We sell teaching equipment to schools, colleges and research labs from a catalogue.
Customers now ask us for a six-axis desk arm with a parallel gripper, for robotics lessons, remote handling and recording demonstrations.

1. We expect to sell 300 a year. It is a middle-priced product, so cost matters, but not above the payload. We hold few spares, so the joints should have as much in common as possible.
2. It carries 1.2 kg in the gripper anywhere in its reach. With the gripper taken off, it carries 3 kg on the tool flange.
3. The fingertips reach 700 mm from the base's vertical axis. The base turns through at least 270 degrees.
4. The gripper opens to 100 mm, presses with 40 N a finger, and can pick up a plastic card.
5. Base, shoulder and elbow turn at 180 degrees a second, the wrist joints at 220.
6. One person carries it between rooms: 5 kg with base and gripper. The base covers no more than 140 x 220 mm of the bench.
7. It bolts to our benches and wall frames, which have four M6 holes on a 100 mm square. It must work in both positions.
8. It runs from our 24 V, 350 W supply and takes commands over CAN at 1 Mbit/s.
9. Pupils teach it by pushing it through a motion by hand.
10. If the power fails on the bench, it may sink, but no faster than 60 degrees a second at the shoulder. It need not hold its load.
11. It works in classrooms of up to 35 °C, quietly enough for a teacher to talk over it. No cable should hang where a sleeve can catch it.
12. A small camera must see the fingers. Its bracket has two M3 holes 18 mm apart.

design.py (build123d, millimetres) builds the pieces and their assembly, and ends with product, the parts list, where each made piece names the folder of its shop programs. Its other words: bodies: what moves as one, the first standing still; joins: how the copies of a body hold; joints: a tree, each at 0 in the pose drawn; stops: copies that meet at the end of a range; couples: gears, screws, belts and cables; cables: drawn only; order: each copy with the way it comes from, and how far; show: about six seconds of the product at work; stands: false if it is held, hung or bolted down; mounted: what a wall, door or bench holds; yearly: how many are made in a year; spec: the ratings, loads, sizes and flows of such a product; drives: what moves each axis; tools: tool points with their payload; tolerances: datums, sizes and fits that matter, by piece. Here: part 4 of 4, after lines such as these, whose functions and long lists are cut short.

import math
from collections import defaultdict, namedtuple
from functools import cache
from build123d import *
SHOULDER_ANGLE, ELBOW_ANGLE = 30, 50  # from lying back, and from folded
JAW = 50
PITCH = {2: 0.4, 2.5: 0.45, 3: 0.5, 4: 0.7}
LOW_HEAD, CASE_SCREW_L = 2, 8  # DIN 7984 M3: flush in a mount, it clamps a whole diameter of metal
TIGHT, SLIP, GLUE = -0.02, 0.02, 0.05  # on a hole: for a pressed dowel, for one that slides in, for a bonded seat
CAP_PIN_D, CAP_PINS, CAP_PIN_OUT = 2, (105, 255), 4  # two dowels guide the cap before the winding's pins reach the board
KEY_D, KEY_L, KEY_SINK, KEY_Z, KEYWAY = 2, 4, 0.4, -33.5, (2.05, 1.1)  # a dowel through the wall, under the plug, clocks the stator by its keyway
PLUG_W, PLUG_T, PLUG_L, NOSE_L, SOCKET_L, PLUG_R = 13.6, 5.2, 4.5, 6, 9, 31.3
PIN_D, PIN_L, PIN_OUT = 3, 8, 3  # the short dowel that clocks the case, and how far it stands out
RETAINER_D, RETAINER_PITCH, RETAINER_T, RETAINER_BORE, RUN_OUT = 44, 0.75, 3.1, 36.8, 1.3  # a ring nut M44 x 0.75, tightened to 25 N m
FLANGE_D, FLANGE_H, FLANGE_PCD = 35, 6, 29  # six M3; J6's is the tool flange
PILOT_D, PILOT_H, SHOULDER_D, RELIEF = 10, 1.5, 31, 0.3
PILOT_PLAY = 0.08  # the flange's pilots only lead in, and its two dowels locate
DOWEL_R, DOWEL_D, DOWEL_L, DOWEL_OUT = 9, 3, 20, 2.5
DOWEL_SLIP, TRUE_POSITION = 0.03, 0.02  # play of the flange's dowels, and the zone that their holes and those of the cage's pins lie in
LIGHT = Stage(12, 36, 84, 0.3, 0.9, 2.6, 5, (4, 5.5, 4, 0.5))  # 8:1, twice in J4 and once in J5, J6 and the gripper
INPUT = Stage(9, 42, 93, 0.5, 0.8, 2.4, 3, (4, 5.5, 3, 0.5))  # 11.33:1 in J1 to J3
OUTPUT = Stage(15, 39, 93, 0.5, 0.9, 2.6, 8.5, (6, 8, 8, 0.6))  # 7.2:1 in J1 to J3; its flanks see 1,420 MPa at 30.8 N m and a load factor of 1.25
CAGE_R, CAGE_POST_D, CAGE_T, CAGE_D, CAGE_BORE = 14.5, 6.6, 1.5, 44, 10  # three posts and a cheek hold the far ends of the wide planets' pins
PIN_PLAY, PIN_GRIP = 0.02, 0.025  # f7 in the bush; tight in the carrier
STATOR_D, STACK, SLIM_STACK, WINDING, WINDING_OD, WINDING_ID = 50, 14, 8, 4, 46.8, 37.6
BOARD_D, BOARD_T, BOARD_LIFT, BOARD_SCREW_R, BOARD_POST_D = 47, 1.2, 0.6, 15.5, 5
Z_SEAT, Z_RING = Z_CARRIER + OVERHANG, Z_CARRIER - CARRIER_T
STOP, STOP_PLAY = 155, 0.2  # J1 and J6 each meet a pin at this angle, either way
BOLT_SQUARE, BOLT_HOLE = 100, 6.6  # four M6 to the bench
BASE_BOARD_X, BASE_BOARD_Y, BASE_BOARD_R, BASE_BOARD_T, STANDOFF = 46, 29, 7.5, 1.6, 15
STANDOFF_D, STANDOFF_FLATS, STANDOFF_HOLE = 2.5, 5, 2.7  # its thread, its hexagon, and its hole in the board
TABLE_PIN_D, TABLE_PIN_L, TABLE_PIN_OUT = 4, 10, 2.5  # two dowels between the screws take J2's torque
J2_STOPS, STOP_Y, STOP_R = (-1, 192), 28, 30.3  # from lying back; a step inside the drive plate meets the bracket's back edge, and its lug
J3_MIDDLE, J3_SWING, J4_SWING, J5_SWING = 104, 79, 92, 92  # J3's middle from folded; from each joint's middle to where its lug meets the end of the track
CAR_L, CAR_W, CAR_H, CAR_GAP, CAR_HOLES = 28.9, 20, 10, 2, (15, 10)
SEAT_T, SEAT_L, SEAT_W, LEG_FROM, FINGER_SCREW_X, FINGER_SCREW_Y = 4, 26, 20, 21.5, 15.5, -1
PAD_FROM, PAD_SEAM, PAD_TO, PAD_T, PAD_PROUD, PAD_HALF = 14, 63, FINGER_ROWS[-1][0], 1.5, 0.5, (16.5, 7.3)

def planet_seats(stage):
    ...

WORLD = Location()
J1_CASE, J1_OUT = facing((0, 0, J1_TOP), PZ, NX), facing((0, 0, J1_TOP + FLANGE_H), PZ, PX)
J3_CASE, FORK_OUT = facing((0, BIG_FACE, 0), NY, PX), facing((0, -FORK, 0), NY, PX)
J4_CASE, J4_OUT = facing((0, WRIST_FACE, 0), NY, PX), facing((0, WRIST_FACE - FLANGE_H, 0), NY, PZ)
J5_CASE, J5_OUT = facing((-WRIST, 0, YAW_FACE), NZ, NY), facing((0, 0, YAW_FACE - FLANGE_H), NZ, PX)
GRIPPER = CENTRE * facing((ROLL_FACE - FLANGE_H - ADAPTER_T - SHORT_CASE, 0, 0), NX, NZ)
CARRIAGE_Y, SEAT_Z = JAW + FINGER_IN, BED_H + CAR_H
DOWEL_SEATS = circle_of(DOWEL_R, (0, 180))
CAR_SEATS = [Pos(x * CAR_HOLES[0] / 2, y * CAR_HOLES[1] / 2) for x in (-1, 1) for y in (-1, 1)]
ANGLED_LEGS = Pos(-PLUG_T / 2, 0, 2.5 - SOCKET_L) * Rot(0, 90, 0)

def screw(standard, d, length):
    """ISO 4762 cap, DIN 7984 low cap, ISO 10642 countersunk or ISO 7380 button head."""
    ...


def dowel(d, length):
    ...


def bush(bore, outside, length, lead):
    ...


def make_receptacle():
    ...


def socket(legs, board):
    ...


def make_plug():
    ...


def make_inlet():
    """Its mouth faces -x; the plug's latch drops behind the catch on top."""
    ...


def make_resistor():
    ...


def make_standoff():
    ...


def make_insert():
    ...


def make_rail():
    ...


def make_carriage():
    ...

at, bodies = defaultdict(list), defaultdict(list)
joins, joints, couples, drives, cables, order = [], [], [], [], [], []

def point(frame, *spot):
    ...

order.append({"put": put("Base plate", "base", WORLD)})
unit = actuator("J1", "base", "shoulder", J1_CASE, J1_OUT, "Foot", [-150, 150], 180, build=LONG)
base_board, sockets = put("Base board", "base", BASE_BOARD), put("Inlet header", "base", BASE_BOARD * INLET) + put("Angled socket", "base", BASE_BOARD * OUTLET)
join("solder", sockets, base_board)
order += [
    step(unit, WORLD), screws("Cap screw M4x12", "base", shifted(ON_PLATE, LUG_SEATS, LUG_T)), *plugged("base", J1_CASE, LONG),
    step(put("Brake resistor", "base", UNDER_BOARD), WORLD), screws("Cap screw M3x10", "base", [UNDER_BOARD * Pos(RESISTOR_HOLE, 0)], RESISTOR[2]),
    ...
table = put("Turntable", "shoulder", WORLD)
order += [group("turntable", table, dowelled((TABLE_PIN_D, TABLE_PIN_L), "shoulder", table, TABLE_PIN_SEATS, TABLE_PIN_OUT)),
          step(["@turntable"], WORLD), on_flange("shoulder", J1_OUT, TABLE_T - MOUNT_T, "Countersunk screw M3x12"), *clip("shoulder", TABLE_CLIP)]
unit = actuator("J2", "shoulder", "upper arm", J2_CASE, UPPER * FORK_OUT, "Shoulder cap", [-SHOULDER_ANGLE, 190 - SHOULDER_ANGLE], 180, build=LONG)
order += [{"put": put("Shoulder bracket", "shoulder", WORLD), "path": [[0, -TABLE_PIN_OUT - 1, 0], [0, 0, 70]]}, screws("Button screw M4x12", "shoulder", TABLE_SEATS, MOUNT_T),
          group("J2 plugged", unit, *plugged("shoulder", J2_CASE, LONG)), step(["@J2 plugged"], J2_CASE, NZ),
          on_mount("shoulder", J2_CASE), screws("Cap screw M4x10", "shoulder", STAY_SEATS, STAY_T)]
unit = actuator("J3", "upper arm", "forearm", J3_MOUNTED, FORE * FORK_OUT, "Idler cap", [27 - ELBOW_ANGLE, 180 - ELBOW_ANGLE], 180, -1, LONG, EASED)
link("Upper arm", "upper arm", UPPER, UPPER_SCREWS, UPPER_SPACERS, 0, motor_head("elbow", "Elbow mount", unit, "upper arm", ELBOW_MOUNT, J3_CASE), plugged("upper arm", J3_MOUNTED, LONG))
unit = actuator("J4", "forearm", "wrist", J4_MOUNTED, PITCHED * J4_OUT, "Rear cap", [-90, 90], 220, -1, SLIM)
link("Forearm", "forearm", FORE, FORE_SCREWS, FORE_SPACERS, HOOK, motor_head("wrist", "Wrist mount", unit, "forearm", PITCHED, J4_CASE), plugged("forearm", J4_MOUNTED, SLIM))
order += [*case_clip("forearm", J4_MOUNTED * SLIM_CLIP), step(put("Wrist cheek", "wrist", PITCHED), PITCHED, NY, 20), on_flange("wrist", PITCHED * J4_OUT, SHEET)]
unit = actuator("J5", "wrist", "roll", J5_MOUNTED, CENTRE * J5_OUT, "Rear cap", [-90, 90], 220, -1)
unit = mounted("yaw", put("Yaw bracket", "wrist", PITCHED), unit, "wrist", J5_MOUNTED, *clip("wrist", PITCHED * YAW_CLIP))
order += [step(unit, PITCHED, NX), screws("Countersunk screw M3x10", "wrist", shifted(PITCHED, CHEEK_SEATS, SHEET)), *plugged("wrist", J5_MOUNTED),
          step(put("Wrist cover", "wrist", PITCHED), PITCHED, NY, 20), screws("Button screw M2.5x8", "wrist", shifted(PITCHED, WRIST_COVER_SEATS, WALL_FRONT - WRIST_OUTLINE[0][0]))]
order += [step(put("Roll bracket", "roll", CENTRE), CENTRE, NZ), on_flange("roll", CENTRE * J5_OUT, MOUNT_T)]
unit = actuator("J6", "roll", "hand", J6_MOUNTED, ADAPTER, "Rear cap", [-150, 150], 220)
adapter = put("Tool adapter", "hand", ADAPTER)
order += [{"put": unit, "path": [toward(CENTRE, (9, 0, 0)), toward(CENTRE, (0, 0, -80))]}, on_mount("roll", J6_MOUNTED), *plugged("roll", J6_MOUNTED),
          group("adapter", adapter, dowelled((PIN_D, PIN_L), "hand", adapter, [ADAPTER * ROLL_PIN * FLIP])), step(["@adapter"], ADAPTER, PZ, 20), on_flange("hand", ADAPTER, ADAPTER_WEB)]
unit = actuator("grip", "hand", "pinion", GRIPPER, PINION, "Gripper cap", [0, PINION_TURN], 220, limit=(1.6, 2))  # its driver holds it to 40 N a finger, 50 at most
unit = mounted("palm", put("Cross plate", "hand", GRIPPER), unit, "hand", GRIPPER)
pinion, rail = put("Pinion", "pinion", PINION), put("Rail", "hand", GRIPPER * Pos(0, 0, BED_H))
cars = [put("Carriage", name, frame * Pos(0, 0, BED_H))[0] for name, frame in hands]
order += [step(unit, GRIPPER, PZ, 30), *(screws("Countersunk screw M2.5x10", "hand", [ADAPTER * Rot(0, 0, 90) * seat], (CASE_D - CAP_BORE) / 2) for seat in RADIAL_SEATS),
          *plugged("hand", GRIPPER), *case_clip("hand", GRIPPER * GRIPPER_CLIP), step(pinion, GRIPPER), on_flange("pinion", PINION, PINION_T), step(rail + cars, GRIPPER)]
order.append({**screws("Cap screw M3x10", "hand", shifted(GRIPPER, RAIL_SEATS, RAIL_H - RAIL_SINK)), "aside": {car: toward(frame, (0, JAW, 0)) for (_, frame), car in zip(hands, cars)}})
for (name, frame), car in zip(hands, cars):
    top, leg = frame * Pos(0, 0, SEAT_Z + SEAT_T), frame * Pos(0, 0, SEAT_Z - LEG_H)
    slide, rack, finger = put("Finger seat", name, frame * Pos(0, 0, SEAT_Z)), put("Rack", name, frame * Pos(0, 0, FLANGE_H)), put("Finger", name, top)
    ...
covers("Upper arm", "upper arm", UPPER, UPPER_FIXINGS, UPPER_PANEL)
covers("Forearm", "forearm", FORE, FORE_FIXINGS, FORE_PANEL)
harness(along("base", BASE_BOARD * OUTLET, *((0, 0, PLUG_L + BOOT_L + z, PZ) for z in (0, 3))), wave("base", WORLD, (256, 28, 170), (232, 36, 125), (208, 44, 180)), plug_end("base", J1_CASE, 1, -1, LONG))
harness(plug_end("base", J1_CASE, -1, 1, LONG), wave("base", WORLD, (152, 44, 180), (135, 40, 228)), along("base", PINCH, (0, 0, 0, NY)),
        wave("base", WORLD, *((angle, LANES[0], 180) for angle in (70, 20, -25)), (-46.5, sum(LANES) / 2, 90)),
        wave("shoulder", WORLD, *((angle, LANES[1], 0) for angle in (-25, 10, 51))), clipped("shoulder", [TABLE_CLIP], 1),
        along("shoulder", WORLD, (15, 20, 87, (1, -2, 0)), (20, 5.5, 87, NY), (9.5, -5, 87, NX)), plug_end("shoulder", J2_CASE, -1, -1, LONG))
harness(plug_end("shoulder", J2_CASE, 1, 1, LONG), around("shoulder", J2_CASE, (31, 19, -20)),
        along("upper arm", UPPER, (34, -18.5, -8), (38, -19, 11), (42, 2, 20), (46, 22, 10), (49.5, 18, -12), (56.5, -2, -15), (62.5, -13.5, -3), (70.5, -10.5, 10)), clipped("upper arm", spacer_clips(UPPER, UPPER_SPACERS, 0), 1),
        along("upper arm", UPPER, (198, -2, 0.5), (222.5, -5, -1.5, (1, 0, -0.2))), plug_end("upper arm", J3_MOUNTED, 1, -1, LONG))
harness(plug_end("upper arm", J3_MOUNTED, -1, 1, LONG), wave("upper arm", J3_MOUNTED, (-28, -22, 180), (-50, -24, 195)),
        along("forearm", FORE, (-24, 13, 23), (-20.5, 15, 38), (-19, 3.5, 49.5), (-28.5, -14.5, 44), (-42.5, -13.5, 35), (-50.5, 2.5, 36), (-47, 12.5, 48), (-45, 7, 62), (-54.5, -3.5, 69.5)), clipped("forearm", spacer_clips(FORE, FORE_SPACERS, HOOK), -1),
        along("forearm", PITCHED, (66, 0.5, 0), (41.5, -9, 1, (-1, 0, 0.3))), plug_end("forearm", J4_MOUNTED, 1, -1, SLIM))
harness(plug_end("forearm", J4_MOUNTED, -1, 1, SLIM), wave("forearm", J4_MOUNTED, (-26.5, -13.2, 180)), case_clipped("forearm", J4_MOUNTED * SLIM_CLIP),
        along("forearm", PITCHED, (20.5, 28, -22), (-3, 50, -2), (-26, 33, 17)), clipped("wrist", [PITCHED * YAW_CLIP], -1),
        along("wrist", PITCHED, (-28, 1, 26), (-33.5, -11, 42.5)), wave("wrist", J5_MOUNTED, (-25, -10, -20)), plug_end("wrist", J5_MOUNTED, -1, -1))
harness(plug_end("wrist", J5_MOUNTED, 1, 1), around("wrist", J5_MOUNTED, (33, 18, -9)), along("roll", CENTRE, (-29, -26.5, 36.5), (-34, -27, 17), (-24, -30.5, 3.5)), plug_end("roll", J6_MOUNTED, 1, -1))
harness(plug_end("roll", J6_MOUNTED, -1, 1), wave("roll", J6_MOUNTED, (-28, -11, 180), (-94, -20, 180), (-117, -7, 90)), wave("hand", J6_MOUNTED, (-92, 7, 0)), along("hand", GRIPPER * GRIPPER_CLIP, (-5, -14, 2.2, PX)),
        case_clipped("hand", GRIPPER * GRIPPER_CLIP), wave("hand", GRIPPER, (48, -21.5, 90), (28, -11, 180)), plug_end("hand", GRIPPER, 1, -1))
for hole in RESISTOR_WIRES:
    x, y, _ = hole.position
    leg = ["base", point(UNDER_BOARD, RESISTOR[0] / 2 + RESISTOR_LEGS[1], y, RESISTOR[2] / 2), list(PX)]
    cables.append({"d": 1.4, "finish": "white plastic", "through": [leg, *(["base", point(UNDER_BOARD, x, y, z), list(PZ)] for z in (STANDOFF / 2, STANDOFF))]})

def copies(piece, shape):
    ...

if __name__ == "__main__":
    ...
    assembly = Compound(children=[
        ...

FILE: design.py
        *copies("Dowel 3x8", dowel(PIN_D, PIN_L)),  # Dowel 3x8
        *copies("Dowel 3x20", dowel(DOWEL_D, DOWEL_L)),  # Dowel 3x20
        *copies("Dowel 4x10", dowel(TABLE_PIN_D, TABLE_PIN_L)),  # Dowel 4x10
        *copies("Planet bush 4x3", bush(*INPUT.bush)),  # Planet bush 4x3
        *copies("Planet bush 4x4", bush(*LIGHT.bush)),  # Planet bush 4x4
        *copies("Planet bush 6x8", bush(*OUTPUT.bush)),  # Planet bush 6x8
        *copies("Bus socket", socket(Pos(0, 0, -SOCKET_L), BOARD_T)),  # Bus socket
        *copies("Angled socket", socket(ANGLED_LEGS, BASE_BOARD_T)),  # Angled socket
        *copies("Bus plug", make_plug()),  # Bus plug
        *copies("Inlet header", make_inlet()),  # Inlet header
        *copies("Pin receptacle", make_receptacle()),  # Pin receptacle
        *copies("Brake resistor", make_resistor()),  # Brake resistor
        *copies("Standoff", make_standoff()),  # Standoff
        *copies("Rail", make_rail()),  # Rail
        *copies("Carriage", make_carriage()),  # Carriage
        *copies("Insert M3", make_insert()),  # Insert M3
        *copies("Cap screw M2x4", screw("ISO4762", 2, 4)),  # Cap screw M2x4
        *copies("Cap screw M2x6", screw("ISO4762", 2, 6)),  # Cap screw M2x6
        *copies("Cap screw M2x14", screw("ISO4762", 2, 14)),  # Cap screw M2x14
        *copies("Cap screw M3x10", screw("ISO4762", 3, 10)),  # Cap screw M3x10
        *copies("Cap screw M3x12", screw("ISO4762", 3, 12)),  # Cap screw M3x12
        *copies("Cap screw M3x18", screw("ISO4762", 3, 18)),  # Cap screw M3x18
        *copies("Cap screw M4x10", screw("ISO4762", 4, 10)),  # Cap screw M4x10
        *copies("Cap screw M4x12", screw("ISO4762", 4, 12)),  # Cap screw M4x12
        *copies("Low cap screw M3x8", screw("DIN7984", 3, CASE_SCREW_L)),  # Low cap screw M3x8
        *copies("Countersunk screw M2.5x6", screw("ISO10642", 2.5, 6)),  # Countersunk screw M2.5x6
        *copies("Countersunk screw M2.5x10", screw("ISO10642", 2.5, 10)),  # Countersunk screw M2.5x10
        *copies("Countersunk screw M3x6", screw("ISO10642", 3, 6)),  # Countersunk screw M3x6
        *copies("Countersunk screw M3x10", screw("ISO10642", 3, 10)),  # Countersunk screw M3x10
        *copies("Countersunk screw M3x12", screw("ISO10642", 3, 12)),  # Countersunk screw M3x12
        *copies("Button screw M2.5x8", screw("ISO7380", 2.5, 8)),  # Button screw M2.5x8
        *copies("Button screw M3x6", screw("ISO7380", 3, 6)),  # Button screw M3x6
        *copies("Button screw M3x8", screw("ISO7380", 3, 8)),  # Button screw M3x8
        *copies("Button screw M4x12", screw("ISO7380", 4, 12)),  # Button screw M4x12
    ])

AL, AL7 = "aluminium 6061-T6", "aluminium 7075-T6"
CASE, CRMO, C45, SS, PA, FR4 = "case-hardening steel 16MnCr5", "alloy steel 42CrMo4", "steel C45", "stainless steel 304", "PA12", "FR4"
BALL_STEEL = "bearing steel 100Cr6"
BLACK, DARK, GREY, PCB = "#1e1e21 anodised aluminium", "#1e1e21 plastic", "#85858d paint", "green"
MADE = {
    "Base plate": ("base_plate", AL, BLACK),
    "Sleeve": ("sleeve", PA, DARK),
    "Connector box": ("connector_box", PA, DARK),
    "Base board": ("base_board", FR4, PCB),
    "Foot": ("foot", AL7, BLACK),
    "Base housing": ("base_housing", AL7, BLACK),
    "Long housing": ("long_housing", AL7, BLACK),
    "Slim housing": ("slim_housing", AL, BLACK),
    "Short housing": ("short_housing", AL, BLACK),
    "Rear cap": ("rear_cap", AL, BLACK),
    "Idler cap": ("idler_cap", AL, BLACK),
    "Shoulder cap": ("shoulder_cap", AL7, BLACK),
    "Gripper cap": ("gripper_cap", AL, BLACK),
    "Plug cover": ("plug_cover", PA, DARK),
    "Output flange": ("flange", AL7, BLACK),
    "Bearing retainer": ("retainer", AL7, "aluminium"),
    "Long ring gear": ("long_ring_gear", CRMO, "steel"),
    "Slim ring gear": ("slim_ring_gear", CRMO, "steel"),
    "Short ring gear": ("short_ring_gear", CRMO, "steel"),
    "Wrist carrier": ("wrist_carrier", AL7, "aluminium"),
    "First carrier": ("first_carrier", CRMO, "steel"),
    "Input carrier": ("input_carrier", CRMO, "steel"),
    "Second carrier": ("second_carrier", CRMO, "steel"),
    "Carrier cheek": ("carrier_cheek", "steel DC01", "steel"),
    "First planet": ("first_planet", CASE, "ground steel"),
    "Input planet": ("input_planet", CASE, "ground steel"),
    "Second planet": ("second_planet", CASE, "ground steel"),
    "First planet pin": ("first_pin", BALL_STEEL, "ground steel"),
    "Wrist planet pin": ("wrist_pin", BALL_STEEL, "ground steel"),
    "Input planet pin": ("input_pin", BALL_STEEL, "ground steel"),
    "Second planet pin": ("second_pin", BALL_STEEL, "ground steel"),
    "Second sun": ("second_sun", CASE, "steel"),
    "Slim sun": ("slim_sun", CASE, "steel"),
    "Rotor shaft": ("rotor_shaft", CASE, "ground steel"),
    "Slim rotor shaft": ("slim_shaft", CASE, "ground steel"),
    "Long rotor shaft": ("long_shaft", CASE, "ground steel"),
    "Motor shield": ("motor_shield", AL, "aluminium"),
    "Slim motor shield": ("slim_shield", AL, "aluminium"),
    "Rotor cup": ("rotor_cup", AL7, "aluminium"),
    "Slim rotor cup": ("slim_cup", AL7, "aluminium"),
    "Encoder rod": ("encoder_rod", SS, "steel"),
    "Slim encoder rod": ("slim_rod", SS, "steel"),
    "Long encoder rod": ("long_rod", SS, "steel"),
    "Magnet holder": ("magnet_holder", AL, "aluminium"),
    "Driver board": ("driver_board", FR4, PCB),
    "Turntable": ("turntable", AL7, BLACK),
    "Shoulder bracket": ("shoulder_bracket", AL7, BLACK),
    "Cable clip": ("cable_clip", PA, DARK),
    "Case clip": ("case_clip", PA, DARK),
    "Upper arm drive plate": ("upper_drive_plate", AL, BLACK),
    "Upper arm idler plate": ("upper_idler_plate", AL, BLACK),
    "Forearm drive plate": ("fore_drive_plate", AL, BLACK),
    "Forearm idler plate": ("fore_idler_plate", AL, BLACK),
    "Spacer": ("spacer", AL, BLACK),
    "Elbow mount": ("elbow_mount", AL, BLACK),
    "Wrist mount": ("wrist_mount", AL, BLACK),
    "Upper arm cover near": ("upper_cover_near", "PC-ABS", GREY),
    "Upper arm cover far": ("upper_cover_far", "PC-ABS", GREY),
    "Forearm cover near": ("fore_cover_near", "PC-ABS", GREY),
    "Forearm cover far": ("fore_cover_far", "PC-ABS", GREY),
    "Panel": ("panel", "acrylic", "#1b1b1d plastic"),
    "Wrist cheek": ("wrist_cheek", AL7, BLACK),
    "Wrist cover": ("wrist_cover", PA, GREY),
    "Yaw bracket": ("yaw_bracket", AL7, BLACK),
    "Roll bracket": ("roll_bracket", AL, BLACK),
    "Tool adapter": ("tool_adapter", AL7, BLACK),
    "Cross plate": ("cross_plate", AL, BLACK),
    "Pinion": ("pinion", CRMO, "blackened steel"),
    "Rack": ("rack", C45, "blackened steel"),
    "Finger seat": ("finger_seat", AL, BLACK),
    "Finger": ("finger", PA, "#3a3a3e plastic"),
    "Finger pad": ("finger_pad", "rubber NBR", "#55555a rubber"),
    "Tip pad": ("tip_pad", "rubber NBR", "#55555a rubber"),
    "Thermal pad": ("thermal_pad", "silicone", "#7f9bb5 rubber"),
}
MOTOR, SLIM_MOTOR = (f"frameless torque motor 50 x {stack}, bore 26, {torque} N m at {amps} A, with keyway, terminal pins and thermistor"
                     for stack, torque, amps in ((STACK, 0.42, 6.6), (SLIM_STACK, 0.25, 3.4)))
ROLLERS = "crossed roller bearing 25 x 41 x 8, split outer ring, 3.83 kN"
IDLER = "thin section ball bearing 6703 ZZ, 17 x 23 x 4"
GUIDE = "profile rail and carriage miniature 9, standard, 160 long, 1.86 kN"
LINED = "mild steel strip with sintered bronze and PTFE lining"
STANDARDS = {"Cap": "ISO4762", "Countersunk": "ISO10642", "Button": "ISO7380"}


def thread(male, d, start, end, pitch=None):
    return {"male": male, "d": d, "pitch": pitch or PITCH[d], "from": start, "to": end}


RING_THREADS = {"Bearing retainer": thread(True, RETAINER_D, [0, 0, 0], [0, 0, RETAINER_T], RETAINER_PITCH),
                **{name: thread(False, RETAINER_D, [0, 0, Z_RING], [0, 0, Z_SEAT - RUN_OUT], RETAINER_PITCH) for name in MADE if name.endswith("housing")}}


def bought(name, material, finish, grams, **more):
    return {"bought": name, "material": material, "finish": finish, "grams": grams, **more}

def closely(frame, z, *holes, pilot=None):
    """Reamed holes, each (seats, diameter), that lie in a close zone from the face at the frame and from the pilot; z is a height inside them."""
    features = [{"at": point(frame * seat, 0, 0, z), "d": round(d, 2), "size": "H7", "position": TRUE_POSITION} for seats, d in holes for seat in seats]
    return {"general": "ISO 2768-mK", "datums": [point(frame, FLANGE_PCD / 2, 0, 0), point(frame, *(pilot or (PILOT_D / 2, 0, z)))], "features": features}


DOWEL_HOLES = (DOWEL_SEATS, DOWEL_D + DOWEL_SLIP)
DRIVEN = {"Turntable": J1_OUT, "Upper arm drive plate": FORK_OUT, "Forearm drive plate": FORK_OUT, "Wrist cheek": J4_OUT, "Roll bracket": J5_OUT, "Tool adapter": WORLD, "Pinion": WORLD}

product = {
    "name": "Six-axis robot arm with parallel gripper",
    "yearly": 300,
    "pieces": {
        **{name: {"folder": folder, "material": material, "finish": finish, **({"threads": [RING_THREADS[name]]} if name in RING_THREADS else {})} for name, (folder, material, finish) in MADE.items()},
        **{name: {"bought": f"{STANDARDS[name.split()[0]]} {name.split()[-1]}", "finish": "blackened steel"} for name in at if name.split()[0] in STANDARDS},
        "Low cap screw M3x8": bought("low head hexagon socket cap screw DIN 7984 M3x8, 010.9", "alloy steel", "blackened steel", 0.65, threads=[thread(True, 3, [0, 0, 0], [0, 0, -CASE_SCREW_L])]),
        "Motor stator": bought(MOTOR, "laminated silicon steel", "steel", 69.3),
        "Motor windings": bought(MOTOR, "copper, potted", "copper", 43),
        "Motor rotor": bought(MOTOR, "steel ring with neodymium magnets", "nickel", 48.8),
        "Slim motor stator": bought(SLIM_MOTOR, "laminated silicon steel", "steel", 39.6),
        "Slim motor windings": bought(SLIM_MOTOR, "copper, potted", "copper", 43),
        "Slim motor rotor": bought(SLIM_MOTOR, "steel ring with neodymium magnets", "nickel", 32.5),
        "Output seal": {"bought": "ORING 35x1", "material": "rubber NBR", "finish": "black rubber"},
        "Output bearing outer ring": bought(ROLLERS, "bearing steel", "ground steel", 29),
        "Output bearing inner ring": bought(ROLLERS, "bearing steel", "ground steel", 21),
        "Rotor bearing outer ring": {"bought": "BEARING 695", "grams": 1.6},
        "Rotor bearing inner ring": {"bought": "BEARING 695", "grams": 0.8},
        "Idler bearing outer ring": bought(IDLER, "bearing steel", "ground steel", 2.4),
        "Idler bearing inner ring": bought(IDLER, "bearing steel", "ground steel", 1.6),
        "Rotor encoder magnet": bought("ring magnet 21 x 14 x 1.5, ten poles on its face, neodymium", "neodymium", "nickel", 2.1),
        "Output encoder magnet": bought("disc magnet 4 x 2, magnetised across, neodymium", "neodymium", "nickel", 0.19),
        **{f"Dowel {d}x{length}": bought(f"hardened dowel pin {d} m6 x {length}, steel, ISO 8734", "hardened steel", "ground steel", grams)
           for d, length, grams in ((KEY_D, KEY_L, 0.1), (CAP_PIN_D, PIN_L, 0.2), (PIN_D, PIN_L, 0.44), (DOWEL_D, DOWEL_L, 1.1), (TABLE_PIN_D, TABLE_PIN_L, 0.98))},
        "Planet bush 4x3": bought("wrapped composite bush 4 x 5.5 x 3", LINED, "tin-plated steel", 0.26),
        "Planet bush 4x4": bought("wrapped composite bush 4 x 5.5 x 4", LINED, "tin-plated steel", 0.34),
        "Planet bush 6x8": bought("wrapped composite bush 6 x 8 x 8", LINED, "tin-plated steel", 1.3),
        "Bus socket": bought("keyed power and CAN board socket XT30(2+2), 15 A, upright", "PA6", "black plastic", 1.2),
        "Angled socket": bought("keyed power and CAN board socket XT30(2+2), 15 A, right-angled", "PA6", "black plastic", 1.6),
        "Bus plug": bought("keyed power and CAN cable plug XT30(2+2), 15 A, with boot", "PA6", "black plastic", 1.5),
        "Inlet header": bought("latching board socket Micro-Fit 3.0, 2 x 4 poles of 8.5 A, right-angled, 43045-0800", "PA6", "black plastic", 1.5),
        "Pin receptacle": bought("solder-in pin receptacle for 1 mm pins, 15 A", "brass", "gold", 0.04),
        "Brake resistor": bought("thick-film power resistor TO-247, 6.8 ohms, 100 W, insulated back", "epoxy on alumina", "black plastic", 4),
        "Standoff": bought("hexagon standoff M2.5 x 15, male and female", "brass", "nickel", 2.7,
                           threads=[thread(True, STANDOFF_D, [0, 0, 0], [0, 0, -6]), thread(False, STANDOFF_D, [0, 0, STANDOFF], [0, 0, STANDOFF - 7])]),
        "Rail": bought(GUIDE, "bearing steel", "blackened steel", 61),
        "Carriage": bought(GUIDE, "bearing steel", "blackened steel", 16, threads=[thread(False, 3, point(seat, 0, 0, CAR_H), point(seat, 0, 0, CAR_H - 3)) for seat in CAR_SEATS]),
        "Insert M3": {"bought": "INSERT M3x6"},
    },
    "bodies": dict(bodies),
    "joins": joins,
    "joints": joints,
    "stops": [*({"joint": joint, "at": way * STOP, "between": pair} for joint, pair in (("J1", ["Turntable-1", "Dowel 3x8-1"]), ("J6", ["Dowel 3x8-15", "Roll bracket-1"])) for way in (-1, 1)),
              *({"joint": "J2", "at": angle - SHOULDER_ANGLE, "between": ["Upper arm drive plate-1", "Shoulder bracket-1"]} for angle in J2_STOPS),
              *({"joint": "J3", "at": angle - ELBOW_ANGLE, "between": ["Forearm drive plate-1", "Elbow mount-1"]} for angle in (J3_MIDDLE - J3_SWING, J3_MIDDLE + J3_SWING)),
              *({"joint": "J4", "at": way * J4_SWING, "between": ["Wrist cheek-1", "Wrist mount-1"]} for way in (-1, 1)),
              *({"joint": "J5", "at": way * J5_SWING, "between": ["Roll bracket-1", "Yaw bracket-1"]} for way in (-1, 1))],
    "tolerances": {
        "Output flange": closely(Pos(0, 0, FLANGE_H), -1, (DOWEL_SEATS, DOWEL_D + TIGHT), pilot=((PILOT_D - PILOT_PLAY) / 2, 0, PILOT_H / 2)),
        **{name: closely(face, 1, DOWEL_HOLES) for name, face in DRIVEN.items()},
        "Wrist carrier": closely(WORLD, -1, DOWEL_HOLES),
        "Second carrier": closely(WORLD, -1, DOWEL_HOLES, (planet_seats(OUTPUT), OUTPUT.bush[0] - PIN_PLAY)),
        "Carrier cheek": closely(Pos(0, 0, CAGE_T), -1, (planet_seats(OUTPUT), OUTPUT.bush[0])),
    },
    "couples": couples,
    "drives": drives,
    "tools": [{"on": "Cross plate-1", "at": point(GRIPPER, 0, 0, SEAT_Z + SEAT_T + (PAD_FROM + PAD_TO) / 2), "payload_kg": 1.2}],  # with the gripper taken off, J6's flange carries 3 kg
    "cables": cables,  # each is drawn round, also where a clip flattens it
    "order": order,
    "stands": False,
    "mounted": ["Base plate-1"],
    "show": [
        {"move": {"J1": -40, "J2": 65, "J3": 25, "J4": -55, "J5": 20, "J6": 40}, "seconds": 1.6},
        {"move": {"grip": 100}, "seconds": 0.7},
        {"move": {"J1": 20, "J2": 35, "J3": 50, "J4": 0, "J5": -40, "J6": -60}, "seconds": 1.2},
        {"move": {"J1": 115, "J2": 70, "J3": 30, "J4": -55, "J5": 0, "J6": -115}, "seconds": 1.3},
        {"move": {"grip": 0}, "seconds": 0.7},
        {"move": {"J1": 0, "J2": 0, "J3": 0, "J4": 0, "J5": 0, "J6": 0}, "seconds": 1.5},
    ],
    "spec": {
        "grams": 5000, "volts": 24, "watts": 350,
        "mates": [["Base plate-1", f"holes {BOLT_SQUARE}"]],
        "work": [{"drive": "grip", "by": "motor", "out": "near finger", "travel": JAW, "newtons": 40, "rated": 1600}],
        "loads": [{"on": "Tool adapter-1", "newtons": 30, "way": [0, 0, -1]}, {"joint": "near finger", "newtons": 40}],
    },
}
